We supply machine builders and automation integrators, who put their own grippers, racks and fixtures on what we deliver. They ask for a mobile robot base with a collaborative arm on it, to carry parts between stations and load machines.

1. Volume is 150 a year. The price aim is €38,000 each, with no more than €60,000 of tooling in all.
2. The deck carries 600 kg, spread over it, and lies no higher than 700 mm. Customers bolt fixtures to it with M6 screws.
3. Everything fixed to the base stays within 1,000 mm length and 800 mm width. It turns on the spot in a 1.2 m aisle.
4. Unladen mass, arm and battery included, is at most 280 kg, for site lifts.
5. It drives at 1.5 m/s with full load on dry indoor floors, and manages 5 % ramps. Protection is IP20.
6. The arm has six axes, carries 5 kg and reaches at least 850 mm from its shoulder axis to the tool face. The tool face is ISO 9409-1-50-4-M6. No cable may hang outside the arm.
7. It runs six hours on a charge at a mean draw of 320 W.
8. It charges itself at our existing stations. These have two contacts 110 mm apart and 120 mm above the floor, each pressing with 20 N.
9. It detects people on all sides while driving, and can be stopped by hand from either end.
10. The battery can be changed on site with hand tools, leaving the arm and deck in place.

We expect a maker with the usual means of a robot builder: machining, fabrication, printing, coating and electronics assembly. Its suppliers should cover forging, all kinds of casting, extrusion, pressing, composites, rubber, and moulded or formed plastics.

# The design

**What the floor contact must do**

Laden, the machine weighs about 850 kg: 600 on the deck, 5 at the tool and up to 245 of its own. A 5 % ramp pulls back with 850 × 9.81 × 0.05 = 417 N, and rolling drag adds about 100 N. The arm needs a base that doesn't nod.

Two driven wheels at mid-length turn the base on the spot. The bumper corners sweep a circle of 1.05 m. Four mecanum wheels would also move sideways, which nobody asks for, and would need two more motors, reducers and drives. The price aim rules them out.

One way to keep all wheels down is to fix the driven wheels and spring the casters. Casters that would sink 10 mm if they took the 600 kg alone have 590 N/mm together. Stretching the arm out fore and aft adds about 114 N m. Over a 650 mm wheelbase that tilts the base 1.8 mrad, which lowers a tool stretched out behind by about 2 mm. I do the reverse: four casters carry the body rigidly, and each driven wheel hangs on a sprung rocker.

**Pressing the driven wheels down**

The spring gives 9.3 N/mm × 36 mm = 335 N. It acts 350 mm from the pivot and the wheel 215 mm, so the wheel gets 545 N. The drive's own weight brings that to about 700 N. The rocker swings 3° each way, or 11 mm at the wheel. The foot or crest of a 5 % ramp needs 8 mm.

On the ramp the wheels need a friction coefficient of 520 / 1,400 = 0.37, or 0.41 when it climbs backward and the pull lightens them. At its foot the pressure falls to about 500 N a wheel, but the mean slope there is half.

Each 2.39 N m motor drives through 20:1 at 94 %, giving 45 N m. Two on 100 mm radius pull 900 N. At 3,000 rpm the speed is 1.57 m/s.

With a centred load the casters carry about 707 kg. If an uneven floor leaves only two diagonal ones loaded, each takes 354 kg of its 400 kg rating. They sit under bridged pads, in 152 mm openings in the floor plate, which keeps the body low.

With the empty base and the arm out sideways, about 147 N m holds the base down against 65 N m of tipping. This counts the push of the rocker springs and casters trailed inward.

**Carrying the deck around a removable battery**

The 22 kg battery lies low between the webs. The deck load must pass round it and leave a way out. It goes from an 8 mm deck through 40 mm tube rails and legs to a 15 mm waist plate, then down four posts to an 8 mm S355 floor. The waist plate and cabinet floor are open above the battery. It lifts through them and leaves at a side panel, whose frame is 548 × 248 mm clear; the battery is 290 long and 210 high.

Between the front and middle rails the deck spans 473 mm. At 10.2 kPa that gives 27 MPa. Steel for deck and waist plate at the same thickness would add 56 kg and take the machine to about 300 kg, over the limit. Both are aluminium 6061-T6.

The arm stands near the rear, between two cross rails, on a 20 mm adapter plate. That leaves 570 mm of deck free in front. In the middle it would leave two strips of 300 mm.

**The arm at full stretch**

Links of 430 and 368.5 mm, plus √(113.5² + 107²) = 156 mm at the wrist, reach 954 mm. The load alone asks 5 × 9.81 × 0.954 = 47 N m at the shoulder; the links bring it to an estimated 114 N m.

- **Base:** upright axis, so it mainly accelerates the arm; 140 N m rated.
- **Shoulder:** 114 N m needed, 140 rated, 204 peak.
- **Elbow:** about 49 N m needed, 140 rated.
- **Wrist 1:** about 11 N m needed, 20 rated.
- **Wrists 2 and 3:** 5 kg at 107 mm is 5 N m on wrist 2, and wrist 3 carries only what the tool holds off its axis; 20 rated.

The large motor gives 2 N m × 100 × 0.7 = 140 N m. Its 2 N m brake holds 200 N m, above the need and below the reducer's peak. At 204 N m the upper tube sees about 12 MPa.

**Two joint sizes, hollow through the middle**

Cables must stay inside and the axes turn far, so each joint is hollow. Planetary gears with an offset motor would be cheaper, but bring backlash and a second housing beside each axis. I use hollow strain wave reducers with crossed roller bearings, frameless motors, spring-applied brakes and two encoders.

A cable tube of 18 mm bore (10 in the wrists) turns with the output, and loose cores twist inside it. Three large and three small sets of works serve six axes. The elbow is oversized, but it shares every part with the shoulder.

**Shapes for 150 a year**

Pressure dies for five arm castings would, by my estimate, use up the tooling sum alone. Foot, elbow and housings are therefore sand cast in A356, with seats machined afterwards. Arm tubes are drawn tube, bored at the ends, bonded and pinned to turned fittings or, at one end of the forearm, to the cast elbow. The polycarbonate caps have thin walls, posts and screw wells, and there are 900 a year over three shapes. They are moulded, and their moulds and the casting patterns take the tooling money.

The body is 1.5 mm sheet, laser cut, rolled at the corners and welded. A moulded or pressed body would need large tools. Frames behind the openings are 4 mm, enough to tap for M3 and M4. Their threads are cut in jigs after welding, so distortion doesn't move them.

Motors, reducers, wheels, casters, battery, scanners, controllers, brakes and encoders are bought.

**Seeing people and stopping**

Two 270° safety scanners stand at diagonally opposite corners and look out through a slot under the waist plate. They stand on levelling rods in the chassis, clear of the shell. Braking forward lightens the driven wheels to about 600 N each, since their rockers pivot ahead of them and above the floor. Down a 5 % ramp, with friction 0.6 and 100 N of rolling drag, that leaves 720 + 100 − 417 = 403 N on 850 kg. That stops it in 2.4 m from 1.5 m/s. A 2.6 m field would leave 0.2 m, or 0.13 s, for scanner, relay and drives to respond, which is too little. I allow them 0.3 s, or 0.45 m, and add 0.1 m for the scanner's error and 0.08 m from scanner to bumper. That makes 3.03 m, so the field is 3.2 m, within the scanner's 4 m. The parts bought must keep to these allowances.

Braking takes 1.5 × 850 / 403 = 3.2 s, or 3.5 s with the response. A relay that cut the drives off after 1.5 s would let the brakes lock the wheels. Its delay is therefore 4 s while the wheels turn, with the arm parked, and 1.5 s while they stand. A drive that failed to brake would run on for 1.5 × 4 = 6 m in that time, far past the field. The relay therefore also watches the wheels' speed, and cuts the drives off at once if it doesn't fall as it should. How far the locked wheels then slide is to be tested.

Bumper strips guard the last of docking. Both stop buttons are sunk by 18 mm and end 2 mm inside the bumpers. Set flush, they would stand 16 mm ahead and be struck first.

**Wiring, assembly and service**

The harness rises through the waist on a tie bar. Four 1 mm² cores a pole feed the arm as far as the elbow, and one, behind an 8 A fuse, feeds the wrists.

The chassis comes first, then casters, the bench-built drive modules, battery and scanners. The shell is lowered over them; waist plate, cabinet, deck and arm follow. Joint caps go on last, after wiring.

**Check against the brief**

- **Price and tooling:** not costed. Suppliers' prices have to be added up against €38,000 each and €60,000 of tooling. Two driven wheels, sand castings, laser-cut sheet and shared joint works serve them.
- **600 kg on the deck:** to be proof-loaded. The floor plate round the posts is the least certain place, and off-centre loads need a limit. It has to be worked out from tipping and the casters' rating, and may call for stronger casters.
- **Deck height and fixtures:** met, 630 mm of the 700 allowed, with twelve M6 threads.
- **Length and width:** met, 890 × 712 mm within 1,000 × 800.
- **Turning in 1.2 m:** met, 1.05 m.
- **Mass:** met by estimate, 220 kg for the base and about 22 for the arm, 245 at most against a limit of 280.
- **Speed:** met, 1.57 m/s for the 1.5 asked.
- **Ramps and stopping distance:** to be tested; both hang on floor friction.
- **IP20:** missed at the floor openings and scanner pockets, where a 12.5 mm ball passes the casters, the driven wheels and the scanners. Sheet guards must close the gaps, and have to be worked out round casters that swivel, rockers that swing and scanners that are levelled. The hatch's finger notch has a radius of 14.5 mm, which stops a ball over 12 mm; at 18 mm it would pass one of 14.9 mm. Two of the deck's ports are 12 mm wide, and a rubber plug closes the third, of 45 mm.
- **Arm load:** met on static torque, with the load's centre at the tool face; fast moves to be tested.
- **Arm beside people:** missed. The axes have no hard stops and rely on the controller. It must therefore limit travel, speed and force by safety-rated functions. The limits, and how controller and servo boards keep them when one part fails, have to be worked out, and may cost more.
- **Reach, tool face and hidden cables:** met, with 954 mm reach where 850 is the least.
- **Six hours:** to be tested, and missed once the battery ages. 48 V × 40 Ah / 320 W = 6.0 h, which takes the whole charge of a new battery and leaves no reserve for ageing. A 50 Ah pack still gives 6 h at 80 % of its capacity if its protection board lets it run flat, which must be checked. It takes the machine to about 251 kg, needs two people to lift it and has to fit the bay and the side panel's frame. On the present footprint it would be 210 × 50 / 40 = 262 mm high, and the frame is 248 mm clear, so its shape has to be worked out with the supplier.
- **Charging contacts:** position met, 110 mm apart and 120 high. The two press with 40 N together, which the drives' 900 N hold. Docking is to be tested, since the bumper stands 1 mm further out than the contacts. How far the stations' contacts travel has to be asked of the buyer first.
- **Detection all round:** missed for a person lying down. The scanners' heads start 228 mm above the floor, so they look over the 200 mm test body that ISO 3691-4 lays across the path. Scanners and slot must come down until the beam passes below that height, and their new place has to be worked out. The rest is to be tested on the finished machine.
- **Stop at each end:** met, with one stop button at the front and one at the rear.
- **Battery change:** met with the 22 kg battery, through a side panel; to be tried with the 50 Ah pack and two people. The cables that run over the straps' feet have to be pushed aside first.

**Not yet in the model that follows**

- **Holding up release:** safe arm limits, off-centre limit, sheet guards, 50 Ah pack, lower scanners, costing, travel of the stations' contacts.

Large sheets don't fit a tumbler, so their edges are brushed by hand, which costs labour.

design.py (build123d, millimetres) builds the pieces and their assembly, and ends with product, the parts list, where each made piece names the folder of its shop programs. Part 1 of 4:

FILE: design.py
"""Mobile manipulator: a differential-drive base, a control cabinet and a six-axis 5 kg arm. The front is at -x."""
import math
from collections import defaultdict
from functools import cache
from types import SimpleNamespace
from typing import NamedTuple

from build123d import *


# ---------------------------------------------------------------- Body
BODY_L, BODY_W, CORNER_R = 860, 680, 90
END, SIDE = BODY_L / 2, BODY_W / 2
SKIN, BACKING, SEAM = 1.5, 4, 0.8  # shell sheet, the frames behind flush covers, the gap round a cover
FLOOR_Z, FLOOR_T = 25, 8
SHELL_TOP, WAIST_TOP, WAIST_T = 225, 273, 15
CABINET_Z, DECK_Z, DECK_T = 300, 622, 8
FLOOR_TOP, DECK_TOP = FLOOR_Z + FLOOR_T, DECK_Z + DECK_T
BEND_R = 3
EDGE_BREAK = 0.3  # on cut edges that a hand meets: milled on plates and side panels, tumbled on small covers, brushed on the other sheets
CORNER_X, CORNER_Y = END - CORNER_R, SIDE - CORNER_R

# ---------------------------------------------------------------- Lower shell
WAIST_INSET, WAIST_R, WAIST_CUT, LINTEL_Z = 78, 30, 75, 238
WAIST_GAP = 3  # over the waist wall, so that the loaded waist plate never bears on the shell
WAIST_X, WAIST_Y = END - WAIST_INSET, SIDE - WAIST_INSET
ARCH_R, ARCH_SCREWS = 115, [(0, 209), (-109, 46), (109, 46)]
SLOT_X, SLOT_W, SLOT_DEEP, SLOT_Z = 145, 18, 40, 35
LENS_REACH, LENS_Z, LENS_H, LENS_T = 35, 65, 12, 8
COVER_X, COVER_Y, COVER_Z, COVER_DROP, COVER_EDGE, COVER_SCREW_Z = 282, 187, 165, 136, 7, 193
HATCH_W, HATCH_Z, HATCH_H, HATCH_NOTCH, MAGNET_Y, MAGNET_Z = 180, 165, 50, 14.5, 84, 200  # the notch stops a 12.5 ball
GRILLE_W, GRILLE_Z, GRILLE_SLOTS, GRILLE_PITCH, GRILLE_SLOT = 134, 54, 14, 5.6, (75, 2.4)
GRILLE_MID = (GRILLE_Z + HATCH_Z) / 2 - 2
GRILLE_SCREWS = [(y, GRILLE_MID + z) for y in (-60, 60) for z in (-46, 46)]
CHARGE_Z, CHARGE_PITCH, CHARGE_PANEL, CHARGE_T = 120, 110, (200, 90), 11
CHARGE_SCREWS = [(y, CHARGE_Z + z) for y in (-93, 93) for z in (-38, 38)]
CHARGE_FIX = [(y, CHARGE_Z + z) for y in (-20, 20) for z in (-10, 10)]
BUMPER_Z, BUMPER_H, BUMPER_T, BUMPER_X, BUMPER_LEAD = 27, 25, 15, 295, 88
BUMPER_MID = BUMPER_Z + BUMPER_H / 2
CLIP_X, CLIP_L, CLIP_WALL, CLIP_SCREWS = 266, 59, 1, (273, 286)
SCANNER, SCANNER_W, SCANNER_H, SCANNER_PITCH = (-362, -272), 60, 54, 44
SCANNER_Z, HANGER_BACK, HANGER_SPAN = 174.5, 55, 160
SHELF_T, DOUBLER_D, ROD_L, RODS = 4, 20, 85, [(-20, -44), (-62, 0), (-20, 44)]  # the levelling rods, from the scanner's middle
SHELL_GAP, LUG, LUG_T, LUG_Y, LUG_SCREW, LUG_HOLE, LUG_WASHER = 2.5, 30, 15, -140, 20, 8, (5.3, 15, 2)  # the shell floats round the floor until it is screwed down
HATCH_KEY, HATCH_KEY_AT = (16, 8), (76, 182)

# ---------------------------------------------------------------- Chassis
WHEEL_D, WHEEL_W, TRACK = 200, 50, 580
AXLE_Z = WHEEL_D / 2
PLATE_T, WEB_Y, WEB_X, WEB_END, WEB_TOP = 10, 108, 55, 415, 100
PIVOT_X, PIVOT_Z, PIN_D, PIN_HEAD, PIN_LOCK, BUSH_D, BUSH_L, BUSH_PLAY, ROCK = -215, 58, 16, (38, 5), 13.5, 24, 40, 0.3, 3
ROCKER_Y, ROCKER_T, ROCKER_R, ROCKER_BOSS, TAIL_X = 242, 15, 75, 21, 110
# The body stands on its four casters. Each spring gives 9.3 N/mm x 36; with the module's weight that presses its wheel down with 700 N.
SPRING_X, SPRING_D, SPRING_WIRE, SPRING_COILS, SPRING_FREE, SPRING_FITTED = 135, 40, 4.5, 10, 126, 90
SPRING_SEAT, SPRING_POST, SPRING_GUIDE, SPRING_FLANGE, SPRING_SCREW = 48, 18, 29, 10, (10, 110)
GEAR_PILOT, GEAR_CIRCLE, GEAR_FLANGE, GEAR_OUT, HUB_CIRCLE, WHEEL_RATIO = 110, 135, 8, 80, 63, 20
HUB_Y, MOTOR_Y, MOTOR_L, MOTOR_W, MOTOR_CIRCLE = 286, 180, 150, 80, 90
CASTER_X, CASTER_Y, CASTER_H, CASTER_D, CASTER_TRAIL, CASTER_ROOM = 325, 215, 100, 75, 28, 152
CASTER_PLATE, CASTER_PITCH = (85, 105, 6), (60, 80)
PAD_X, PAD_CORNER, WALL_Y = (280, 394), 30, 294
POST_CAP, POST_CAP_T, POST_PITCH, POSTS = 70, 12, 50, [(x, y) for x in (-195, 195) for y in (-185, 185)]
BULKHEAD_X, BULKHEAD_TOP, SERVICE_Z, SERVICE_PITCH, SPEAKER_PITCH = -392, 216, 190, 50, 56
BATTERY, BATTERY_X, BATTERY_STOP, BATTERY_PLAY, HANDLE_SPAN = (290, 190, 210), -197, (50, 40), 1, 206
STRAP_X, STRAP_W, STRAP_T, FOAM_L, FOAM_FREE, FOAM_T = (-237, -157), 40, 2.5, 100, 5, 3.5
BAY, TIE_BAR_X, TIE_BAR_W = (-350, 255, 135), 60, 20  # the opening over battery, fuse and drives: from, to, half width
TIES = range(-96, 97, 16)

# ---------------------------------------------------------------- Cabinet and deck
PANEL_L, PANEL_Z, PANEL_H, PANEL_EDGE = 580, 319, 280, 8
PANEL_MID = PANEL_Z + PANEL_H / 2
PANEL_SCREWS = [(i * (PANEL_L / 2 - PANEL_EDGE), PANEL_MID + k * (PANEL_H / 2 - PANEL_EDGE)) for i in (-1, 0, 1) for k in (-1, 1)]
SCREEN, SCREEN_CUT, SCREEN_Z, DISPLAY = (204, 152), (192, 138), 499, (156, 88)
SCREEN_SCREWS = [(y, SCREEN_Z + z) for y in (-98, 98) for z in (-72, 72)]
BUTTON_Y, BUTTON_PITCH = 197, 60
STOP_Z, RESET_Z = SCREEN_Z + BUTTON_PITCH, SCREEN_Z - 20
WELL_D, WELL_WALL, WELL_DEEP, AERIAL_Z = 90, 2, 18, 470  # both stops are sunk, so that they stay inside the bumpers
FAN_Z, FAN_W, FAN_T, FAN_PITCH, GUARD_T, FAN_SCREW = 480, 80, 25, 71.5, 2, (4, 35)
TUBE, TUBE_WALL, LEG_X, LEG_Y, RAILS_X = 40, 4, 340, 280, (-321, 152, 321)
SLEEVE_D = {8: 16, 12: 20}  # by thread
TRAY_T, RIM_T, RIM_W, SHOE = 4, 5, 26, (322, 260, 104)
SHOE_BOLTS = [(i * x, k * 232) for i in (-1, 1) for k in (-1, 1) for x in (285, 359)]
RIM_SCREWS = [(x, k * 325) for x in (-285, 0, 285) for k in (-1, 1)] + [(k * 420, y) for y in (-197, 0, 197) for k in (-1, 1)]
DECK_SCREWS = [(RAILS_X[0], -125), (RAILS_X[0], 125), (RAILS_X[1], -217), (RAILS_X[1], 217)]
DECK_FIXTURES = [(-405, 188), (-405, -96), (-292, 143), (-292, -143), (-157, 254), (-180, 191), (-40, 208), (-40, -208), (70, 255), (-178, -98), (-150, -159), (77, -159)]
DECK_PORTS = [(355, -213, 45), (268, -186, 12), (268, 186, 12)]  # the first has a plug; the others stop a 12.5 ball
ADAPTER, ADAPTER_X = (260, 204, 20), 270
ADAPTER_ON_RAILS = [(x, y) for x in RAILS_X[1:] for y in (-25, 25)]
ADAPTER_ON_DECK = [(x, k * 75) for x in (204, 278) for k in (-1, 1)]
ADAPTER_SPARE = [(335, -88), (335, 88), (390, -40), (390, 40)]
CABLE_PORT = 30

# ---------------------------------------------------------------- Arm
ARM_X, SHOULDER_H, UPPER_ARM, FOREARM, WRIST_DROP, TOOL_OUT = 233, 120, 430, 368.5, 113.5, 107
UPPER_LEAN, FOREARM_DIP, WRIST_TILT = 35.4, 22.3, 4
JOINT_GAP, CAP_WALL, BOARD_T, RATIO = 1, 2.5, 1.6, 100
BAND_T, BAND_WALL = 1.5, 2.3  # the depth of a band's seat, and the band's own wall
GASKET_T, GASKET_SHEET = 0.8, 1  # squeezed and free
GATE_LAND = 0.6  # the outer strip under a cap's rim, which takes the mould's gate and which the gasket leaves free
SPIGOT_RELIEF = 0.3  # a tube end seats on its shoulder, and its spigot stays this far off the socket's floor
PIN_SLIP, LEAD_IN = 0.03, 0.5  # the play of a dowel in the piece that slides on to it, and the chamfer there
FOOT_D, FOOT_FLANGE, FOOT_CIRCLE, FOOT_BAND, FOOT_POCKET, FOOT_BLOCK = 158, 10, 140, 16, 30, 44
FOOT_FACE, FOOT_SOCKET_Z, FOOT_SOCKET_PITCH, FOOT_SPOT_FACE = 80, 20, 32, 15
FOOT_PIN_W, FOOT_PIN_DEEP, FOOT_SLOT_L = 6 + PIN_SLIP, 7, 8  # one dowel places the foot in a hole, the other clocks it in a slot
UPPER_TUBE, FORE_TUBE, TUBE_LAP = (84, 4), (70, 3), 20  # diameter and wall
LAP_CUT, LAP_GAP, LAP_PIN, DOWEL_L = 0.5, 0.075, 4, 10  # what is bored out of a tube's wall, the glue line, and the pin that clocks the lap
BELL_L, CUFF_L, BADGE = 25, 10, (120, 22, 2.2, 6.5)  # the badge: length, width, depth, corner radius
ELBOW_L = 112  # the forearm is a casting and a tube, with a seam here
# Ovals that shape the elbow: (x, z) on the outer side of the bend, (x, z) on the inner side, half width
ELBOW = [((-60, 50), (60, 62), 60), ((-60, 8), (58, 50), 60), ((-22, -30), (60, 40), 52), ((30, -38), (68, 36), 38), ((75, -35), (85, 35), 35)]
ELBOW_WALLS = (9, 3, 3, 5, 7.5)
TOOL_CIRCLE, TOOL_PILOT, TOOL_NOSE, TOOL_STEP, LIGHT_RING = 50, 31.5, 63, 6.5, 3  # ISO 9409-1-50-4-M6
TOOL_FITTINGS, TOOL_FITTING_Z, TOOL_ROOM = (-35, -5, 20), -25, 34
TOOL_BOARD_D, TOOL_POST_R, TOOL_PLUGS = 48, 20, {"bus": (-1, 0), "tool": (13, -9), "teach 1": (18, 5), "teach 2": (11, 12)}
FACE_T, CAP_BUTTON, WAVE_STRIP, STUD = 1.5, 12, 0.3, 6
BOND_GAP = 0.012  # round the bearings' outer rings: the motor's rear one and the cable tube's are bonded, the motor's front one slides
RING_H, RING_W, RING_GAP, FLAT_DEEP, READER_PILOT = 5, 4, 0.4, 0.3, 1.5  # the output encoder: its ring's hub, its air gap, its flat, and how far the bearing centres its reader
CORE, PLUG_H = 1.6, 17.3  # a 1 mm2 FEP core, and a mated Micro-Fit 3.0 plug
# In degrees from the branch: where the branch's cables pass the servo board's rim, and each lead's socket and notch
BRANCH_LEAD, LEADS = 30, {"motor": (270, 290), "brake": (150, 172), "motor encoder": (212, 192)}

# A joint's z runs from its output to its cap, and is 0 where the branch, along +x, leaves the housing.
LARGE = SimpleNamespace(
    name="Large", r=60, belly=63, nose=65, branch=78, top=77, rim=56, slant=10, wall=4.5, edge=6, dish=44,
    socket=108, socket_h=14, band=11, radial=(4, 12, 8), radial_at=5.3, cap_r=52, boss=10, spot_face=12, cap_m=3,
    # inside
    face=-68, out_d=67, out_screws=(6, 16, 8), out_circle=50, case_d=85, flange=(-56, -46), seat=-41, ring=12,
    fix=(5, 25, 8), fix_circle=96, pilot=78, pilot_end=-32, wave=(-44, -33), bearing=("6805", 25, 37, 7), front=-28.5, wave_room=2, seal=(24, 32, 4),
    stator=(76, 46, -24, 10), rotor=(30, -19, 6), rear=11, back=20, shaft_bore=21, tube=20, brake=(71, 19), brake_circle=65, brake_screw=30,
    small_m=3, encoder=4, post_r=39, board_z=47, board_d=104, rise=10, lead_r=38, lead=3.5, notch=12, plug_r=36, motor_r=42.5,
    tube_bearing=("6804", 20, 32, 7), coded_d=42, plate_t=8, plate_seat=2, key=3,
    grip=0.05,  # the top of a seat that is pressed, s6, over its H7 bore
    # Motor and gearing give 2 N m x 100 x 0.7; the peak is the reducer's limit, and the brake's 2 N m x 100 stays under it.
    rated=140, peak=204, size=25, motor="2 N m 600 W", holds="2 N m", brake_watts=10, grams=dict(gear=(780, 520, 160), stator=620, rotor=160, brake=(360, 40)))
SMALL = SimpleNamespace(
    name="Small", r=40, belly=42, nose=58, branch=55, top=60, rim=43, slant=8, wall=4, edge=4, dish=29,
    socket=71, socket_h=10, band=8.5, radial=(3, 8, 6), radial_at=4, cap_r=32.5, boss=8.5, spot_face=10, cap_m=2.5,
    # inside
    face=-60.5, out_d=43, out_screws=(4, 10, 6), out_circle=30, case_d=57, flange=(-51, -44), seat=-40, ring=10,
    fix=(3, 20, 6), fix_circle=64, pilot=52, pilot_end=-33, wave=(-43, -34), bearing=("6803", 17, 26, 5), front=-30, wave_room=1.5, seal=(16, 22, 3),
    stator=(50, 29, -22, 1), rotor=(20, -19, -2), rear=4, back=12, shaft_bore=13, tube=12, brake=(40, 12), brake_circle=34, brake_screw=20,
    small_m=2.5, encoder=3, post_r=24.5, board_z=31, board_d=70, rise=8, lead_r=21.8, lead=2.5, notch=8, plug_r=28, motor_r=28.5,
    tube_bearing=("6801", 12, 21, 5), coded_d=29, plate_t=5, plate_seat=1.5, key=2,
    grip=0.04,  # the top of a seat that is pressed, s6, over its H7 bore
    # Motor and gearing give 0.3 N m x 100 x 0.7.
    rated=20, peak=28, size=17, motor="0.3 N m 100 W", holds="0.25 N m", brake_watts=5, grams=dict(gear=(290, 125, 75), stator=170, rotor=40, brake=(75, 12)))
# The last wrist has the small joint's works in a longer housing with a flat cap.
LAST = SimpleNamespace(**{**vars(SMALL), "branch": WRIST_DROP - SMALL.nose - JOINT_GAP, "top": 76, "rim": 63.5, "slant": 0, "dish": 30})
FOOT_H = SHOULDER_H - LARGE.nose - JOINT_GAP
SHOULDER_OUT = LARGE.branch + JOINT_GAP + LARGE.nose
WRIST_OUT = SMALL.branch + JOINT_GAP + SMALL.nose
UPPER_TUBE_L = UPPER_ARM - 2 * (LARGE.branch + BELL_L)
FORE_TUBE_L = FOREARM - ELBOW_L - SMALL.branch - CUFF_L

EYELETS = {"Deck eyelet": (CABLE_PORT - 4, CABLE_PORT, ADAPTER[2] + DECK_T), "Bumper eyelet": (5, 7, 3)}  # bore, hole and length

# ---------------------------------------------------------------- Electrical units
# name: size, place, terminals, what is bought, grams, finish
TRAY_TOP = CABINET_Z + TRAY_T
UNITS = {
    "Wheel drive": ((150, 90, 40), [(160, -53, FLOOR_TOP), (160, 53, FLOOR_TOP)], 6,
                    "servo drive 48 V 20 A, 60 A peak, CANopen, with 24 V logic supply, brake output and release input, encoder output and two-channel safe torque off", 750, "black paint"),
    "Main fuse": ((60, 40, 35), [(10, 0, FLOOR_TOP)], 2, "fuse holder with fuse 80 V 80 A", 160, "black plastic"),
    "Brake resistor": ((80, 50, 30), [(-104, 150, FLOOR_TOP)], 1, "braking resistor 5 ohm 200 W with 56 V chopper", 400, "aluminium"),
    "Bus block": ((90, 50, 45), [(205, 168, TRAY_TOP)], 9, "distribution block 80 V 125 A, with a fuse in each outgoing way", 320, "grey plastic"),
    "Contactor": ((60, 50, 65), [(205, 232, TRAY_TOP), (205, 296, TRAY_TOP)], 3, "DC contactor 48 V 150 A with mirror contact, coil 24 V", 450, "black plastic"),
    "Precharge unit": ((60, 40, 35), [(90, 297, TRAY_TOP)], 3, "precharge relay with resistor 48 V 22 ohm 50 W, coil 24 V", 120, "black plastic"),
    "Arm controller": ((180, 128, 47), [(32, 204, TRAY_TOP)], 6, "arm controller 48 V 30 A, 60 A peak, with 24 V logic supply, CAN, Ethernet, two-channel stop input and brake clamp", 1100, "dark grey paint"),
    "Navigation controller": ((170, 120, 45), [(-175, 200, TRAY_TOP)], 11, "navigation controller 24 V 20 W with inertial sensor, CAN, Ethernet and audio output", 900, "aluminium"),
    "Network switch": ((130, 90, 30), [(340, -70, TRAY_TOP)], 8, "Ethernet switch with 802.11ac client and aerial socket 24 V 6 W", 450, "dark grey paint"),
    "Safety relay": ((200, 45, 70), [(-160, 297, TRAY_TOP)], 16,
                     "configurable two-channel safety relay 24 V 8 W for scanners, stop buttons and safety edges, with speed monitor, delayed outputs and contactor feedback", 520, "yellow plastic"),
    "Converter": ((160, 98, 38), [(170, -190, TRAY_TOP)], 2, "DC-DC converter 48 V to 24 V 240 W", 600, "aluminium"),
}
TERMINAL_H = 10
POWER_BOARD, POWER_BOARD_AT, POWER_BOARD_RISE = (160, 70), (110, -285), 10
POWER_PLUGS = dict(zip(("supply", "arm", "navigation", "switch", "relay", "screen", "fan", "left drive", "right drive",
                        "colour", "front scanner", "rear scanner", "light 1", "light 2", "light 3", "light 4"),
                       [(x, -24) for x in range(-60, 61, 15)] + [(x, 24) for x in range(-54, 55, 18)]))

PITCH = {2: 0.4, 2.5: 0.45, 3: 0.5, 4: 0.7, 5: 0.8, 6: 1, 8: 1.25, 10: 1.5, 12: 1.75}
CLEAR = {2.5: 2.9, 3: 3.4, 4: 4.5, 5: 5.5, 6: 6.6, 8: 9, 10: 11}
HEAD = {2.5: 4.5, 3: 5.5, 4: 7, 5: 8.5, 6: 10, 8: 13, 10: 16}
SINK, NUT_M4, NUT_M8 = {5: 11.3, 8: 18}, (7, 3.2), (13, 6.8)
UP, DOWN = (0, 0, 1), (0, 0, -1)
BASE = (Align.CENTER, Align.CENTER, Align.MIN)


# ================================================================ Features that many pieces have
class Bore(NamedTuple):
    """A drilled hole. depth is that of the full diameter; thread is the tapped length, sink the countersink's diameter."""
    at: tuple
    along: tuple
    d: float
    depth: float
    thread: float = 0
    sink: float = 0
    reamed: bool = False


def tapped(at, along, m, length):
    return Bore(tuple(at), tuple(along), m, length + 2 * PITCH[m], length)


def tapped_through(spots, m, t):
    return [tapped((x, y, t), DOWN, m, t + 2 * PITCH[m]) for x, y in spots]


def tap_drill(m):
    return {2.5: 2.05, 8: 6.8, 12: 10.2}.get(m, round(m - PITCH[m], 2))


def polar(r, angle):
    return r * math.cos(math.radians(angle)), r * math.sin(math.radians(angle))


def circle_of(d, count, start=0):
    return [polar(d / 2, start + 360 * k / count) for k in range(count)]


def square_of(w, h=None, at=(0, 0)):
    return [(at[0] + i * w / 2, at[1] + k * (h or w) / 2) for i in (-1, 1) for k in (-1, 1)]


def broken(points):
    """A polygon's corners; one given as (r, z, c) is chamfered by c."""
    out = []
    for before, point, after in zip(points[-1:] + points[:-1], points, points[1:] + points[:1]):
        if len(point) == 2:
            out.append(point)
            continue
        for other in (before, after):
            share = point[2] / math.dist(point[:2], other[:2])
            out.append(tuple(p + (o - p) * share for p, o in zip(point[:2], other)))
    return out


def half_section(points):
    """The sketch of a round piece, from its (r, z) corners."""
    return Face(Wire.make_polygon([(r, 0, z) for r, z in broken(list(points))]))


def ring(inner_d, outer_d, z0, z1):
    return half_section([(inner_d / 2, z0), (outer_d / 2, z0), (outer_d / 2, z1), (inner_d / 2, z1)])


def block(x0, x1, y0, y1, z0, z1):
    return Solid.make_box(abs(x1 - x0), abs(y1 - y0), z1 - z0, Plane((min(x0, x1), min(y0, y1), z0)))


def drill(bores):
    """Cuts the holes from the part that is being built."""
    tools = []
    for b in bores:
        r = (tap_drill(b.d) if b.thread else b.d) / 2
        mouth = [(b.sink / 2, -1), (b.sink / 2, 0), (b.d / 2, (b.sink - b.d) / 2)] if b.sink else [(b.d / 2, -0.5)]
        thread = [(b.d / 2, b.thread), (r, b.thread)] if b.thread else []
        tool = Solid.revolve(half_section([(0, mouth[0][1]), *mouth, *thread, (r, b.depth), (0, b.depth + 0.6 * r)]), 360, Axis.Z)
        tools.append(tool.moved(Plane(b.at, z_dir=b.along).location))
    add(tools, mode=Mode.SUBTRACT)


def pierce(spots, d):
    """Round holes in the sketch that is being drawn."""
    with Locations(*spots):
        Circle(d / 2, mode=Mode.SUBTRACT)


def box_between(x0, x1, y0, y1, mode=Mode.ADD, r=0):
    """A rectangle by its edges, in the sketch that is being drawn."""
    with Locations(((x0 + x1) / 2, (y0 + y1) / 2)):
        if r:
            RectangleRounded(abs(x1 - x0), abs(y1 - y0), r, mode=mode)
        else:
            Rectangle(abs(x1 - x0), abs(y1 - y0), mode=mode)


def plan(inset=0.0, mode=Mode.ADD):
    """The body's outline seen from above."""
    RectangleRounded(BODY_L - 2 * inset, BODY_W - 2 * inset, CORNER_R - inset, mode=mode)


def arch(r, bottom, mode=Mode.ADD):
    """A round arch about the axle, in the sketch that is being drawn."""
    crown = Edge.make_three_point_arc((-r, AXLE_Z), (0, AXLE_Z + r), (r, AXLE_Z))
    add(Face(Wire([crown, *Wire.make_polygon([(r, AXLE_Z), (r, bottom), (-r, bottom), (-r, AXLE_Z)], close=False).edges()])), mode=mode)


def across(x):
    """The upright plane across the vehicle at x: its axes are y and z."""
    return Plane.YZ.offset(x)


def along(y):
    """The upright plane along the vehicle at y: its axes are x and z, and it faces -y."""
    return Plane.XZ.offset(-y)


# ================================================================ Arm: castings, tubes and caps
def barrel_r(s, z):
    """The housing's radius: an arc that is fullest a little above the branch."""
    mid, half = (s.top - s.edge - s.nose) / 2, (s.top - s.edge + s.nose) / 2
    bulge = s.belly - s.r
    radius = (half ** 2 + bulge ** 2) / (2 * bulge)
    return s.belly - radius + math.sqrt(radius ** 2 - (z - mid) ** 2)


def barrel(s, z0, z1, inset=0.0):
    a, b, c = [(barrel_r(s, z) - inset, 0, z) for z in (z0, (z0 + z1) / 2, z1)]
    return Face(Wire([Edge.make_three_point_arc(a, b, c), *Wire.make_polygon([c, (0, 0, z1), (0, 0, z0), a], close=False).edges()]))


def rim_plane(s, lift=0.0):
    """Where housing and cap meet: highest over the branch."""
    return Plane((0, 0, s.rim), x_dir=(math.cos(math.radians(s.slant)), 0, math.sin(math.radians(s.slant))),
                 z_dir=(-math.sin(math.radians(s.slant)), 0, math.cos(math.radians(s.slant)))).offset(lift)


def cap_seats(s):
    """The tops of the three bosses that the cap is screwed to. The last cap stands on a further set of standoffs."""
    if s is LAST:
        return [(x, y, reader_z(s) + BOARD_T + s.plate_seat + s.board_z - s.back) for x, y in post_spots(s)]
    return [(x, y, round(s.rim + x * math.tan(math.radians(s.slant)) - 2)) for x, y in circle_of(2 * s.cap_r, 3)]


def bosses(s):
    return [] if s is LAST else cap_seats(s)


def radial_spots(s, mouth, d):
    """Place and inward direction of each radial screw; mouth's z points out of the socket."""
    return [(tuple(mouth.from_local_coords((x, y, -s.radial_at))), tuple(mouth.origin - mouth.from_local_coords((2 * x / d, 2 * y / d, 0))))
            for x, y in circle_of(d, s.radial[2], 180 / s.radial[2])]


def socket_bores(s, mouth):
    m = s.radial[0]
    return [Bore(at, way, CLEAR[m], s.r - BAND_T - s.socket / 2 + 0.5, sink=round(2.24 * m + 0.25, 1)) for at, way in radial_spots(s, mouth, 2 * (s.r - BAND_T))]


def dowel_d(s):
    return 4 if s is LARGE else 3


def spigot_bores(s, mouth):
    """The threads of the radial screws, and the hole for the dowel that clocks the spigot.."""
    key = Bore(tuple(mouth.from_local_coords((s.socket / 2, 0, -s.radial_at))), tuple(-mouth.x_dir), dowel_d(s), DOWEL_L - s.key + 1, reamed=True)
    return [key] + [tapped(at, way, s.radial[0], s.radial[1] - 1.5) for at, way in radial_spots(s, mouth, s.socket)]


def keyway_size(s):
    """Width and depth of the notch in a socket's mouth that takes the spigot's dowel. The band covers it.."""
    return dowel_d(s) + 0.04, s.radial_at + dowel_d(s) / 2 + 0.5


def keyway(s):
    width, deep = keyway_size(s)
    return block(s.socket / 2 - 1, s.r, -width / 2, width / 2, -deep, 0)


def cut_socket(s, mouth, band=None):
    """The socket that takes an output flange or an end fitting, and the seat of the band over its screws."""
    r = s.socket / 2
    for cut in (half_section([(0, -s.socket_h), (r, -s.socket_h), (r, -0.5), (r + 0.5, 0), (0, 0)]), ring(2 * (s.r - BAND_T), 2 * s.r + 2, -(band or s.band), 0)):
        add(Solid.revolve(cut, 360, Axis.Z).moved(mouth.location), mode=Mode.SUBTRACT)
    add(keyway(s).moved(mouth.location), mode=Mode.SUBTRACT)
    drill(socket_bores(s, mouth))


def branch_mouth(s):
    return Plane((s.branch, 0, 0), x_dir=UP, z_dir=(1, 0, 0))


def housing_body(s, stock=0.0):
    """The housing's outside, with stock on its three ends for the foundry."""
    with BuildPart() as body:
        revolve(barrel(s, -s.nose - stock, s.top), Axis.Z)
        split(bisect_by=rim_plane(s, stock), keep=Keep.BOTTOM)
        with BuildSketch(Plane.YZ):
            Circle(s.r)
        extrude(amount=s.branch + stock)
    return body.part


def recess_d(s):
    """The room for the reducer's flange.."""
    return s.fix_circle + HEAD[s.fix[0]] + 3.5


def housing_room(s, stock=0.0):
    """The cored room: above the reducer's seat, through the seat, and in the branch.."""
    ring_top = s.seat + s.ring
    with BuildPart() as room:
        revolve(barrel(s, ring_top, s.top + 2, s.wall), Axis.Z)
        with BuildSketch(Plane.YZ):
            Circle(s.socket / 2 - 3)
            box_between(-s.r, s.r, -s.r, ring_top, Mode.SUBTRACT)
        extrude(amount=s.branch - s.socket_h + stock + 1)
        for x, y, z in bosses(s):
            with BuildSketch(Plane.XY.offset(z - (12 if x < 0 else 10))):
                with Locations(Location((x, y), math.degrees(math.atan2(y, x)))):
                    Circle(s.boss / 2)
                    Rectangle(s.r - s.cap_r + 2, s.boss, align=(Align.MIN, Align.CENTER))
            extrude(amount=(12 if x < 0 else 10) + 1, mode=Mode.SUBTRACT)
        revolve(half_section([(0, -s.nose - 3), (recess_d(s) / 2 - stock, -s.nose - 3), (recess_d(s) / 2 - stock, s.seat - stock), (s.case_d / 2 - stock, s.seat - stock),
                              (s.case_d / 2 - stock, ring_top + 1), (0, ring_top + 1)]), Axis.Z)
    return room.part


def housing_bores(s):
    return ([tapped((x, y, s.seat), UP, s.fix[0], s.ring + 2 * PITCH[s.fix[0]]) for x, y in fix_spots(s)],
            [tapped(at, DOWN, s.cap_m, 6.5) for at in bosses(s)])


def fix_spots(s):
    return circle_of(s.fix_circle, s.fix[2], 180 / s.fix[2])


def make_housing(s):
    with BuildPart() as housing:
        add(housing_body(s))
        add(housing_room(s), mode=Mode.SUBTRACT)
        cut_socket(s, branch_mouth(s))
        revolve(half_section([(0, s.seat), (s.case_d / 2 + 0.5, s.seat), (0, s.seat + s.case_d / 2 + 0.5)]), Axis.Z, mode=Mode.SUBTRACT)
        for at in bosses(s):
            add(Solid.make_cylinder(s.spot_face / 2, 6, Plane(at)), mode=Mode.SUBTRACT)
        drill(sum(housing_bores(s), []))
    return housing.part


def cap_r(s, z):
    """The cap carries the housing's outline on to its top edge."""
    low = s.rim - s.belly * math.tan(math.radians(s.slant))
    return barrel_r(s, low) + 0.2 - (z - low) * (barrel_r(s, low) + 0.5 - barrel_r(s, s.top)) / (s.top - low)


def cap_body(s, room=False, below=0.0):
    """The cap's outside, or the room under it."""
    inset, low = CAP_WALL * room, s.rim - s.belly * math.tan(math.radians(s.slant)) - 4
    top = s.top - room * (2 + dish_depth(s))
    with BuildPart() as body:
        revolve(half_section([(0, low), (cap_r(s, low) - inset, low), (cap_r(s, top) - inset, top), (0, top)]), Axis.Z)
        fillet(body.edges().filter_by(GeomType.CIRCLE).sort_by(Axis.Z)[-1], max(s.edge - inset, 1))
        split(bisect_by=rim_plane(s, GASKET_T - below), keep=Keep.TOP)
    return body.part


def dish_depth(s):
    return FACE_T if s is LAST else 1


def cap_screw_seats(s):
    """Where the screws' heads bear, at the bottom of their wells."""
    return [(x, y, z + 3) for x, y, z in cap_seats(s)]


def cap_posts(s):
    return [Solid.revolve(half_section([(0, z), (s.boss / 2 - 0.5, z), (s.boss / 2 - 0.1, s.top - 2.8), (0, s.top - 2.8)]), 360, Axis.Z).moved(Pos(x, y)) for x, y, z in cap_seats(s)]


def cap_hollows(s):
    """What is sunk into the cap from outside: the dish, the screws' wells and the last cap's button hole."""
    head, hole, deep = HEAD[s.cap_m] / 2 + 0.5, CLEAR[s.cap_m] / 2, dish_depth(s)  # counterbores to DIN 974
    dish = Solid.revolve(half_section([(0, s.top - deep), (s.dish - (0.1 if s is LAST else 1.5), s.top - deep), (s.dish, s.top), (s.dish, s.top + 1), (0, s.top + 1)]), 360, Axis.Z)
    wells = [Solid.revolve(half_section([(0, z - 3), (hole, z - 3), (hole, z), (head, z), (head + 0.3, s.top + 1), (0, s.top + 1)]), 360, Axis.Z).moved(Pos(x, y)) for x, y, z in cap_screw_seats(s)]
    return [dish, *wells, *([Solid.make_cylinder(CAP_BUTTON / 2, 4, Plane.XY.offset(s.top - 4.5))] if s is LAST else [])]


def make_cap(s):
    with BuildPart() as cap:
        add(cap_body(s))
        add(cap_body(s, room=True, below=1), mode=Mode.SUBTRACT)
        add(cap_posts(s))
        add(cap_hollows(s), mode=Mode.SUBTRACT)
    return cap.part


def make_gasket(s):
    """Lies on the housing's rim, just inside the outline.."""
    r, long = barrel_r(s, s.rim), 1 / math.cos(math.radians(s.slant))
    shift = (barrel_r(s, s.rim + r * math.tan(math.radians(s.slant))) - barrel_r(s, s.rim - r * math.tan(math.radians(s.slant)))) / 2
    outer = r - 0.3 - GATE_LAND * bool(s.slant)
    with BuildPart() as gasket:
        with BuildSketch(), Locations((shift, 0)):
            Ellipse(outer * long, outer)
            Ellipse((r - 3.5) * long, r - 3.5, mode=Mode.SUBTRACT)
        extrude(amount=GASKET_SHEET)
    return gasket.part


def make_cap_face():
    """The disc in the last cap, which hides its screws."""
    with BuildPart() as face:
        with BuildSketch():
            Circle(LAST.dish - 0.7)
            Circle(CAP_BUTTON / 2 + 1.2, mode=Mode.SUBTRACT)
        extrude(amount=FACE_T)
    return face.part


def foot_body(stock=0.0):
    """A flared ring with four screw pockets and a connector block at each end."""
    r, top = FOOT_D / 2, FOOT_H - FOOT_BAND
    with BuildPart() as body:
        with BuildSketch(Plane.XZ):
            with BuildLine():
                Polyline((LARGE.r + 1, top - 2), (LARGE.r + stock / 4, top), (LARGE.r + stock / 4 - 0.4, FOOT_H + stock), (0, FOOT_H + stock), (0, -stock), (r, -stock), (r - 0.3, FOOT_FLANGE - 2), (r - 2, FOOT_FLANGE + 1))
                RadiusArc((r - 2, FOOT_FLANGE + 1), (LARGE.r + 1, top - 2), 45)
            make_face()
        revolve(axis=Axis.Z)
        with BuildSketch(Plane.XY.offset(FOOT_FLANGE + 1.5)):
            with PolarLocations(LARGE.r + 1.7 + 15, 4, 45):
                RectangleRounded(30, FOOT_POCKET, 4.5)
        extrude(amount=top - FOOT_FLANGE - 1.5, taper=-1.5, mode=Mode.SUBTRACT)
        with BuildSketch(Plane.XY.offset(-stock)):
            box_between(-FOOT_FACE - 2.5, FOOT_FACE, -FOOT_BLOCK / 2, FOOT_BLOCK / 2, r=3)
        extrude(amount=top - 2.5 + stock, taper=1.5)
    return body.part


def foot_mouth():
    return Plane.XY.offset(FOOT_H)


def foot_bores():
    return ([Bore((x, y, FOOT_FLANGE), DOWN, CLEAR[8], FOOT_FLANGE + 1) for x, y in circle_of(FOOT_CIRCLE, 4, 45)]
            + [Bore((0, -FOOT_CIRCLE / 2, 0), UP, FOOT_PIN_W, FOOT_PIN_DEEP, sink=FOOT_PIN_W + 2 * LEAD_IN, reamed=True)]
            + [Bore((-FOOT_FACE, 0, FOOT_SOCKET_Z), (1, 0, 0), 16, 32)] + [tapped((-FOOT_FACE, k * FOOT_SOCKET_PITCH / 2, FOOT_SOCKET_Z), (1, 0, 0), 3, 9) for k in (-1, 1)])


def foot_slot(grow=0.0):
    """In the sole, pointing at the dowel's hole opposite.."""
    with BuildSketch() as slot, Locations((0, FOOT_CIRCLE / 2)):
        SlotOverall(FOOT_SLOT_L + 2 * grow, FOOT_PIN_W + 2 * grow, rotation=90)
    return slot.face()


def make_foot():
    slot, slot_mouth = foot_slot(), foot_slot(LEAD_IN)
    with BuildPart() as foot:
        add(foot_body())
        Cylinder(LARGE.socket / 2 - 3, FOOT_H, align=BASE, mode=Mode.SUBTRACT)
        cut_socket(LARGE, foot_mouth(), FOOT_BAND)
        split(bisect_by=across(-FOOT_FACE), keep=Keep.TOP)
        with Locations(*[(x, y, FOOT_FLANGE) for x, y in circle_of(FOOT_CIRCLE, 4, 45)]):
            Cylinder(FOOT_SPOT_FACE / 2, FOOT_H, align=BASE, mode=Mode.SUBTRACT)
        drill(foot_bores())
        extrude(slot, FOOT_PIN_DEEP, dir=UP, mode=Mode.SUBTRACT)
        extrude(slot_mouth, LEAD_IN, taper=45, mode=Mode.SUBTRACT)
    return foot.part


def flowing(rows):
    """A smooth solid that starts and ends on the first and last oval of rows, and is drawn toward those between."""
    skins = []
    for side in (1, -1):
        net = [[(x0, 0, z0), (x0, 2 * side * half, z0), (x1, 2 * side * half, z1), (x1, 0, z1)] for (x0, z0), (x1, z1), half in rows]
        skins.append(Face.make_bezier_surface(net, [[1, 1 / 3, 1 / 3, 1] for _ in rows]))
    rims = Wire.combine([e for skin in skins for e in skin.edges() if abs((e @ 0.5).Y) > 1])
    return Solid(Shell([*skins, *(Face(rim) for rim in rims)])).fix()


def thinner(row, wall):
    (x0, z0), (x1, z1), half = row
    share = wall / math.hypot(x1 - x0, z1 - z0)
    return (x0 + (x1 - x0) * share, z0 + (z1 - z0) * share), (x1 - (x1 - x0) * share, z1 - (z1 - z0) * share), half - wall


def elbow_mouth():
    return Plane.XY.offset(LARGE.branch)


def lap_r(tube):
    """The radius of a spigot that is bonded into a tube's bored end."""
    return tube[0] / 2 - tube[1] + LAP_CUT - LAP_GAP


def lap_bore(middle, side, r):
    """The hole for the pin that clocks a lap, on the arm's far side.."""
    return Bore(tuple(Vector(middle) + Vector(side) * r), tuple(-Vector(side)), LAP_PIN, 7, reamed=True)


def elbow_bores():
    return [lap_bore((ELBOW_L + TUBE_LAP / 2, 0, 0), DOWN, lap_r(FORE_TUBE))]


def elbow_body():
    r, mouth, tube, lap = LARGE.r, LARGE.branch, FORE_TUBE[0] / 2, lap_r(FORE_TUBE)
    spigot = half_section([(0, -3), (lap, -3), (lap, TUBE_LAP, 0.5), (0, TUBE_LAP)])
    with BuildPart() as body:
        add(flowing([((-r, mouth), (r, mouth), r), *ELBOW, ((ELBOW_L, -tube), (ELBOW_L, tube), tube)]))
        add(Solid.revolve(spigot, 360, Axis.Z).moved(across(ELBOW_L).location))
    return body.part


def elbow_room():
    """The cored passage.."""
    wide, narrow, mouth, end = LARGE.socket / 2 - 3, FORE_TUBE[0] / 2 - ELBOW_WALLS[-1], LARGE.branch + 1, ELBOW_L + TUBE_LAP + 1
    return flowing([((-wide, mouth), (wide, mouth), wide), *(thinner(row, wall) for row, wall in zip(ELBOW, ELBOW_WALLS)), ((end, -narrow), (end, narrow), narrow)])


def make_elbow():
    with BuildPart() as elbow:
        add(elbow_body())
        add(elbow_room(), mode=Mode.SUBTRACT)
        cut_socket(LARGE, elbow_mouth())
        drill(elbow_bores())
    return elbow.part


def fitting_size(s):
    return (UPPER_TUBE, BELL_L) if s is LARGE else (FORE_TUBE, CUFF_L)


def fitting_section(s):
    """The end of an arm tube: a spigot for the housing's socket below z = 0, a bell, and a spigot that is bonded into the tube."""
    tube, length = fitting_size(s)
    spigot, lap, r, tip = s.socket / 2 - 0.03, lap_r(tube), tube[0] / 2, SPIGOT_RELIEF - s.socket_h
    with BuildSketch(Plane.XZ) as section:
        with BuildLine():
            inner = Polyline(*broken([(r, length), (lap, length), (lap, length + TUBE_LAP, 0.5), (lap - 3, length + TUBE_LAP), (lap - 3, length - 6),
                                      (spigot - 7, 2), (spigot - 7, tip), (spigot, tip, 0.5), (spigot, 0), (s.r, 0), (s.r, 1.5)]))
            knee = (s.r - (s.r - r) * 0.3, length * 0.48)
            TangentArc(inner @ 1, knee, tangent=(0, 1))
            Line(knee, inner @ 0)
        make_face()
    return section.sketch.face()


def fitting_bores(s):
    tube, length = fitting_size(s)
    return spigot_bores(s, Plane.XY) + [lap_bore((0, 0, length + TUBE_LAP / 2), (-1 if s is LARGE else 1, 0, 0), lap_r(tube))]


def make_fitting(s):
    section = fitting_section(s)
    with BuildPart() as fitting:
        revolve(section, Axis.Z)
        drill(fitting_bores(s))
    return fitting.part


def arm_tube_profile(tube, length):
    """Both ends are bored for their spigots.."""
    r, bore, seat, deep = tube[0] / 2, tube[0] / 2 - tube[1], lap_r(tube) + LAP_GAP, TUBE_LAP + 1
    return [(seat, 0, 0.5), (r, 0), (r, length), (seat, length, 0.5), (seat, length - deep), (bore, length - deep), (bore, deep), (seat, deep)]


def arm_tube_bores(tube, length):
    return [lap_bore((0, 0, z), (-1, 0, 0), tube[0] / 2) for z in (TUBE_LAP / 2, length - TUBE_LAP / 2)]


def make_upper_tube():
    d, wall = UPPER_TUBE
    with BuildPart() as tube:
        revolve(half_section(arm_tube_profile(UPPER_TUBE, UPPER_TUBE_L)), Axis.Z)
        with BuildSketch(across(d / 2 - BADGE[2])):  # the pocket for the maker's badge
            with Locations((0, UPPER_TUBE_L / 2)):
                RectangleRounded(BADGE[1], BADGE[0], BADGE[3])
        extrude(amount=wall, mode=Mode.SUBTRACT)
        drill(arm_tube_bores(UPPER_TUBE, UPPER_TUBE_L))
    return tube.part


def make_forearm_tube():
    with BuildPart() as tube:
        revolve(half_section(arm_tube_profile(FORE_TUBE, FORE_TUBE_L)), Axis.Z)
        drill(arm_tube_bores(FORE_TUBE, FORE_TUBE_L))
    return tube.part


def make_tube(d, wall, length):
    with BuildPart() as tube:
        revolve(ring(d - 2 * wall, d, 0, length), Axis.Z)
    return tube.part


# ================================================================ Arm: the works of a joint, in the housing's coordinates
def output_mouth(s):
    """The end face of the socket that this joint drives."""
    return Plane.XY.offset(-s.nose - JOINT_GAP)


def out_spots(s):
    return circle_of(s.out_circle, s.out_screws[2], 180 / s.out_screws[2])


def out_seat(s):
    """Where the heads of the output screws bear."""
    return -s.nose - JOINT_GAP - s.socket_h + s.out_screws[0] + 0.5


def output_flange_profile(s):
    top, r, tube = -s.nose - JOINT_GAP, s.socket / 2 - 0.03, s.tube / 2
    bottom = top - s.socket_h
    return [(tube - 1, bottom, 0.8), (r, bottom, 0.5), (r, top, 0.3), (s.out_d / 2, top, 0.3), (s.out_d / 2, s.face), (tube, s.face, 0.3), (tube, bottom + 2), (tube - 1, bottom + 2)]


def output_flange_bores(s):
    m, bottom = s.out_screws[0], -s.nose - JOINT_GAP - s.socket_h
    return ([Bore((x, y, out_seat(s)), UP, CLEAR[m], s.face - out_seat(s) + 0.5) for x, y in out_spots(s)] + [Bore((s.out_circle / 2, 0, bottom), UP, dowel_d(s), s.face - bottom + 1, reamed=True)],
            spigot_bores(s, output_mouth(s)))


def make_output_flange(s):
    bottom = -s.nose - JOINT_GAP - s.socket_h
    with BuildPart() as flange:
        revolve(half_section(output_flange_profile(s)), Axis.Z)
        with Locations(*[(x, y, bottom) for x, y in out_spots(s)]):
            Cylinder(HEAD[s.out_screws[0]] / 2 + 0.5, out_seat(s) - bottom, align=BASE, mode=Mode.SUBTRACT)
        drill(sum(output_flange_bores(s), []))
    return flange.part


def stack_end(s):
    """Where the stator's iron stops against its shoulder."""
    return s.stator[3] - 4


def shield_end(s):
    """Where the bearing shield stops against its shoulder. Its hub reaches on under the stator's end turns."""
    return s.front + 3


def motor_case_profile(s):
    _, _, od, w = s.bearing
    r, flange, pilot, stator, seat = s.case_d / 2 - 0.07, (s.fix_circle + HEAD[s.fix[0]] + 2.5) / 2, s.pilot / 2, s.stator[0] / 2, od / 2 + BOND_GAP
    return [(pilot, s.flange[1], 0.5), (flange, s.flange[1], 0.3), (flange, s.seat, 0.3), (r, s.seat), (r, s.seat + s.ring), (r - 0.25, s.seat + s.ring + 1), (r - 0.25, s.back, 0.5),
            (od / 2 - 1.5, s.back, 0.3), (od / 2 - 1.5, s.rear + w), (seat, s.rear + w), (seat, s.rear, 0.5), (stator - 1.5, s.rear), (stator - 1.5, stack_end(s)),
            (stator, stack_end(s)), (stator, shield_end(s), 0.3), (pilot, shield_end(s))]


def brake_spots(s):
    return circle_of(s.brake_circle, 3)


def post_spots(s):
    return circle_of(2 * s.post_r, 3, 60)


def lead_hole(s):
    return polar(s.lead_r, LEADS["motor"][0])


def motor_case_bores(s):
    m = s.small_m
    return ([Bore((x, y, s.flange[1]), UP, CLEAR[s.fix[0]], s.seat - s.flange[1] + 0.5) for x, y in fix_spots(s)]
            + [tapped((x, y, s.back), DOWN, m, s.back - s.rear + 2 * PITCH[m]) for x, y in brake_spots(s)] + [tapped((x, y, s.back), DOWN, m, STUD + 2 * PITCH[m]) for x, y in post_spots(s)]
            + [Bore((*lead_hole(s), s.back), DOWN, s.lead + 2, s.back - s.stator[3] + 2)])


def make_lead_sleeve(s):
    return make_ring(s.lead + 0.8, s.lead + 1.94, s.rear, s.back)


def make_motor_case(s):
    with BuildPart() as case:
        revolve(half_section(motor_case_profile(s)), Axis.Z)
        drill(motor_case_bores(s))
    return case.part


def shield_profile(s):
    _, _, od, w = s.bearing
    r, seat, floor = s.pilot / 2 - 0.02, od / 2 + BOND_GAP, s.front - s.wave_room  # the outer ring slides in its seat, against the wave spring
    low, hub = s.pilot_end + 0.2, od / 2 + 3
    return [(od / 2 - 2.5, low, 0.3), (r, low, 0.3), (r, shield_end(s), 0.3), (hub, shield_end(s)), (hub, s.front + w, 0.3), (seat, s.front + w, 0.5), (seat, floor), (od / 2 - 2.5, floor)]


def cup_floor(s):
    return s.face + s.out_screws[1] + 0.5


def seal_z(s):
    """The shaft seal shuts the reducer's grease off from the gap round the cable tube. It stops against a lip in the cup's floor."""
    return cup_floor(s) - 1 - s.seal[2]


def shaft_seats(s):
    """The radii that carry the seal's lip, wave generator and brake hub, the bearings, and the magnets."""
    r = s.bearing[1] / 2
    return s.seal[0] / 2 - 0.05, r - 0.5 + s.grip / 2, r + 0.005, s.rotor[0] / 2 - 0.02


def shaft_profile(s):
    """Its nose stands in the flexspline's bore, where a sleeve reaches the wave generator and an anvil backs the shaft, so that no press force goes through a bearing."""
    (_, d, _, w), (land, end, seat, rotor) = s.bearing, shaft_seats(s)
    bore, collar, hub, nose, neck = s.shaft_bore / 2, d / 2 + 1.2, s.back + s.brake[1], seal_z(s) - 1, s.rear + w - 0.3
    return [(bore, nose, 0.3), (land, nose, 0.5), (land, s.wave[0]), (end, s.wave[0]), (end, s.wave[1]), (seat, s.wave[1], 0.2), (seat, s.front + w), (collar, s.front + w), (collar, s.rotor[1] - 2),
            (rotor + 1.5, s.rotor[1] - 2), (rotor + 1.5, s.rotor[1]), (rotor, s.rotor[1]), (rotor, s.rear - 3), (collar, s.rear - 2), (collar, s.rear), (seat, s.rear), (seat, neck, 0.2),
            (end, neck), (end, hub, 0.2), (d / 2 - 1.02, hub), (d / 2 - 1.02, hub + s.encoder, 0.3), (bore, hub + s.encoder, 0.3)]


def make_turned(profile):
    with BuildPart() as piece:
        revolve(half_section(profile), Axis.Z)
    return piece.part


def reader_z(s):
    return s.board_z + BOARD_T + s.rise


def cable_tube_span(s):
    return -s.nose - JOINT_GAP - s.socket_h + 2, reader_z(s) + BOARD_T + s.plate_t


def cable_tube_seats(s):
    """Diameter and span of the end that is pressed into the output flange, and of the rest, over which the encoder's ring and the bearing slide."""
    start, end = cable_tube_span(s)
    return (s.tube + s.grip, start, s.face), (s.tube - 0.01, s.face, end)


def make_cable_tube(s):
    """It carries the output's angle back to the encoder; the flat clocks the ring."""
    (tight, start, step), (free, _, end) = cable_tube_seats(s)
    with BuildPart() as tube:
        revolve(half_section([(s.tube / 2 - 1, start, 0.2), (tight / 2, start, 0.2), (tight / 2, step), (free / 2, step), (free / 2, end, 0.2), (s.tube / 2 - 1, end, 0.2)]), Axis.Z)
        add(block(s.tube / 2 - FLAT_DEEP, s.tube, -s.tube, s.tube, ring_z(s), end), mode=Mode.SUBTRACT)
    return tube.part


def make_band(s, width):
    """Its bore is smaller than its seat, so that it is stretched on."""
    return make_tube(2 * s.r, BAND_WALL, width)


def light_ring_section():
    return ring(2 * (SMALL.r - BAND_T) + 0.1, 2 * SMALL.r, 0, LIGHT_RING)


def make_light_ring():
    with BuildPart() as light:
        revolve(light_ring_section(), Axis.Z)
    return light.part


def spider(s, bore):
    """The three-armed outline of the output encoder's reader and the cable plate."""
    Circle(s.coded_d / 2)
    with PolarLocations(s.post_r / 2, 3, 60):
        SlotCenterToCenter(s.post_r, HEAD[s.small_m] + 5)
    Circle(bore / 2, mode=Mode.SUBTRACT)


def plate_recess(s):
    """Diameter and depth of the bearing's seat in the cable plate. The bearing stands out of it into the reader, which it centres on the ring."""
    return s.tube_bearing[2] + 2 * BOND_GAP, s.tube_bearing[3] - READER_PILOT


def plate_bores(s):
    return [Bore((x, y, s.plate_seat), DOWN, CLEAR[s.small_m], s.plate_seat + 0.5) for x, y in post_spots(s)]


def make_cable_plate(s):
    """It holds the bearing of the cable tube's free end, and the cables are tied to its arms."""
    d, deep = plate_recess(s)
    with BuildPart() as plate:
        with BuildSketch():
            spider(s, d - 3)
        extrude(amount=s.plate_t)
        revolve(half_section([(0, 0), (d / 2 + 0.3, 0), (d / 2, 0.3), (d / 2, deep), (0, deep)]), Axis.Z, mode=Mode.SUBTRACT)
        with Locations(*[b.at for b in plate_bores(s)]):
            Cylinder(HEAD[s.small_m] / 2 + 0.5, s.plate_t, align=BASE, mode=Mode.SUBTRACT)
        drill(plate_bores(s))
    return plate.part


def notch_spot(s, angle):
    return polar(s.board_d / 2 - 2, angle)


def board_notches(s):
    """Bites out of the servo board's rim, as (x, y, diameter): for the cap's bosses, for the leads from below and for the cables from the branch."""
    return ([(x, y, s.boss + 3) for x, y in circle_of(2 * s.cap_r, 3)] + [(*notch_spot(s, notch), s.lead + 3) for _, notch in LEADS.values()]
            + [(*notch_spot(s, BRANCH_LEAD), s.notch)])


def plug_spots(s):
    """The servo board's sockets, as radius and angle. All are on top and between the spider's arms, where a finger reaches them."""
    hub, rim = s.coded_d / 2 + 6, s.board_d / 2 - 6.5
    return {"tube power": (s.plug_r, 86), "tube signal": (hub, 118), "branch power": (s.plug_r, 332), "branch signal": (hub, 4), "output encoder": (hub - 1, 156),
            "motor": (s.motor_r, LEADS["motor"][0]), "brake": (rim, LEADS["brake"][0]), "motor encoder": (rim, LEADS["motor encoder"][0]),
            **({"wrist power": (rim - 6, 116)} if s is LARGE else {"button": (rim - 5, 38)})}


def make_servo_board(s):
    with BuildPart() as board:
        with BuildSketch():
            Circle(s.board_d / 2)
            Circle(s.tube / 2 + 1, mode=Mode.SUBTRACT)
            for x, y, d in board_notches(s):
                pierce([(x, y)], d)
            pierce(post_spots(s), s.small_m + 0.2)
        extrude(amount=BOARD_T)
    return board.part


def tool_post_spots():
    return [polar(TOOL_POST_R, angle) for angle in (90, 180, 270)]

def make_tool_board():
    with BuildPart() as board:
        with BuildSketch():
            Circle(TOOL_BOARD_D / 2)
            pierce(tool_post_spots(), SMALL.small_m + 0.2)
        extrude(amount=BOARD_T)
    return board.part


def tool_flange_profile():
    s, end = SMALL, TOOL_OUT - SMALL.nose - JOINT_GAP
    seat, room = s.r - BAND_T, s.socket / 2 - 3
    return [(0, -end + 6), (TOOL_PILOT / 2, -end + 6), (TOOL_PILOT / 2, -end, 0.5), (TOOL_NOSE / 2, -end, 0.5), (TOOL_NOSE / 2, TOOL_STEP - end), (s.r, TOOL_STEP - end, 1.5),
            (s.r, -s.band - LIGHT_RING), (seat, -s.band - LIGHT_RING), (seat, 0), (s.socket / 2, 0, 0.5), (s.socket / 2, -s.socket_h), (room, -s.socket_h), (room, -TOOL_ROOM), (0, -TOOL_ROOM)]


def tool_flange_bores():
    end = SMALL.nose + JOINT_GAP - TOOL_OUT
    return ([tapped((x, y, end), UP, 6, 9) for x, y in circle_of(TOOL_CIRCLE, 4, 45)] + [Bore((TOOL_CIRCLE / 2, 0, end), UP, 6, 7, reamed=True)] + socket_bores(SMALL, Plane.XY)
            + [Bore((*polar(SMALL.r, a), TOOL_FITTING_Z), (*polar(-1, a), 0), 8, 8.5) for a in TOOL_FITTINGS]
            + [tapped((x, y, -TOOL_ROOM), DOWN, SMALL.small_m, STUD + 1) for x, y in tool_post_spots()])


def make_tool_flange():
    with BuildPart() as flange:
        revolve(half_section(tool_flange_profile()), Axis.Z)
        add(keyway(SMALL), mode=Mode.SUBTRACT)
        drill(tool_flange_bores())
    return flange.part


# ---------------------------------------------------------------- Bought parts of a joint
def make_gear_case(s):
    """Circular spline and the crossed roller bearing's outer ring."""
    r, race, flange = s.out_d / 2 + 0.05, (s.face + s.flange[0]) / 2 + 1.5, (s.fix_circle + HEAD[s.fix[0]] + 2.5) / 2
    front = (s.fix_circle - HEAD[s.fix[0]]) / 2 - 0.8
    with BuildPart() as case:
        revolve(half_section([(r, -s.nose), (front, -s.nose, 0.5), (front, s.flange[0]), (flange, s.flange[0], 0.3), (flange, s.flange[1]), (s.pilot / 2 - 0.015, s.flange[1]),
                              (s.pilot / 2 - 0.015, s.pilot_end, 0.5), (r, s.pilot_end), (r, race + 2), (r + 2, race), (r, race - 2)]), Axis.Z)
        with Locations(*[(x, y, s.flange[0]) for x, y in fix_spots(s)]):
            Cylinder(CLEAR[s.fix[0]] / 2, s.flange[1] - s.flange[0], align=BASE, mode=Mode.SUBTRACT)
    return case.part


def gear_threads(s):
    return [tapped((x, y, s.face), UP, s.out_screws[0], s.out_screws[1] * 0.75) for x, y in out_spots(s)]


def make_gear_output(s):
    """The bearing's inner ring and the flexspline cup. The output flange's dowel slides into it."""
    r, race, floor, bore = s.out_d / 2 - 0.015, (s.face + s.flange[0]) / 2 + 1.5, cup_floor(s), s.seal[1] / 2
    with BuildPart() as output:
        revolve(half_section([(bore, s.face, 0.5), (r, s.face, 0.3), (r, race - 2), (r + 2, race), (r, race + 2), (r, s.wave[1]), (r - 1, s.wave[1]), (r - 1, floor),
                              (bore - 1, floor), (bore - 1, floor - 1), (bore, floor - 1)]), Axis.Z)
        drill([*gear_threads(s), Bore((s.out_circle / 2, 0, s.face), UP, dowel_d(s) + PIN_SLIP, DOWEL_L / 2 + 1, sink=dowel_d(s) + 2 * LEAD_IN)])
    return output.part


def make_ring(inner_d, outer_d, z0, z1):
    with BuildPart() as piece:
        revolve(ring(inner_d, outer_d, z0, z1), Axis.Z)
    return piece.part


def make_seal(s):
    """Its lip is drawn into the shaft that it presses."""
    d, od, w = s.seal
    return make_turned([(d / 2 + 0.6, 0), (od / 2, 0), (od / 2, w, 0.3), (d / 2 + 0.6, w), (d / 2 - 0.2, w - 1)])


def make_bearing_ring(bearing, outer):
    """Sealed on both sides (2RS)."""
    _, d, od, w = bearing
    r = d / 2 + 0.16 * (od - d)
    if outer:
        return make_turned([(r + 0.25, 0), (od / 2, 0, 0.3), (od / 2, w, 0.3), (r + 0.25, w), (r + 0.25, w / 2 + 1.02), (r + 0.8, w / 2 + 1.02), (r + 0.8, w / 2 - 1.02), (r + 0.25, w / 2 - 1.02)])
    return make_turned([(d / 2, 0, 0.3), (r, 0), (r, w / 2 - 1), (r + 0.75, w / 2 - 1), (r + 0.75, w / 2 + 1), (r, w / 2 + 1), (r, w), (d / 2, w, 0.3)])


def make_stator(s):
    od, bore, z0, z1 = s.stator
    r, i = od / 2 - 0.02, bore / 2
    return make_turned([(i + 1, z0, 1), (r - 2, z0, 1), (r - 2, z0 + 4), (r, z0 + 4), (r, z1 - 4, 0.3), (r - 2, z1 - 4), (r - 2, z1, 1), (i + 1, z1, 1), (i + 1, z1 - 4), (i, z1 - 4), (i, z0 + 4), (i + 1, z0 + 4)])


def make_brake_part(s, part):
    """Coil body, with the room for the friction disc; or the hub with that disc. The hub shuts the rear bearing's inner ring in against the shaft's collar."""
    hub, disc, z = s.bearing[1] / 2 + 1.5, s.brake_circle / 2 - 2.5, s.back
    if part == "disc":
        bore, nose = s.bearing[1] / 2 - 0.5, s.rear + s.bearing[3]
        return make_turned([(bore, nose, 0.15), (hub, nose, 0.5), (hub, z + 2.2), (disc - 0.3, z + 2.2), (disc - 0.3, z + 4.2), (hub, z + 4.2), (hub, nose + 9), (bore, nose + 9)])
    with BuildPart() as brake:
        revolve(half_section([(hub + 0.5, z), (s.brake[0] / 2, z), (s.brake[0] / 2, z + s.brake[1]), (hub + 0.5, z + s.brake[1]), (hub + 0.5, z + 4.4), (disc, z + 4.4), (disc, z + 2), (hub + 0.5, z + 2)]), Axis.Z)
        with Locations(*[(x, y, z) for x, y in brake_spots(s)]):
            Cylinder(CLEAR[s.small_m] / 2, s.brake[1], align=BASE, mode=Mode.SUBTRACT)
    return brake.part


def make_motor_reader(s):
    with BuildPart() as reader:
        with BuildSketch(Plane.XY.offset(s.back + s.brake[1])):
            Circle(s.brake[0] / 2)
            Circle(s.bearing[1] / 2 + 2, mode=Mode.SUBTRACT)
            pierce(brake_spots(s), CLEAR[s.small_m])
        extrude(amount=s.encoder)
    return reader.part


def make_output_reader(s):
    with BuildPart() as reader:
        with BuildSketch(Plane.XY.offset(reader_z(s))):
            spider(s, s.tube_bearing[2] + 0.02)
            pierce(post_spots(s), CLEAR[s.small_m])
        extrude(amount=BOARD_T)
    return reader.part


def make_standoff(m, length):
    """Hexagon standoff with a stud below and a tapped hole above."""
    with BuildPart() as standoff:
        with BuildSketch():
            RegularPolygon((2.75 if m == 3 else 2.25), 6, major_radius=False)
        extrude(amount=length)
        Cylinder(m / 2, STUD, align=(Align.CENTER, Align.CENTER, Align.MAX))
        with Locations((0, 0, length - 6)):
            Cylinder(m / 2, 6, align=BASE, mode=Mode.SUBTRACT)
    return standoff.part


def make_rotor(s):
    return make_ring(s.rotor[0], s.stator[1] - 1, *s.rotor[1:])
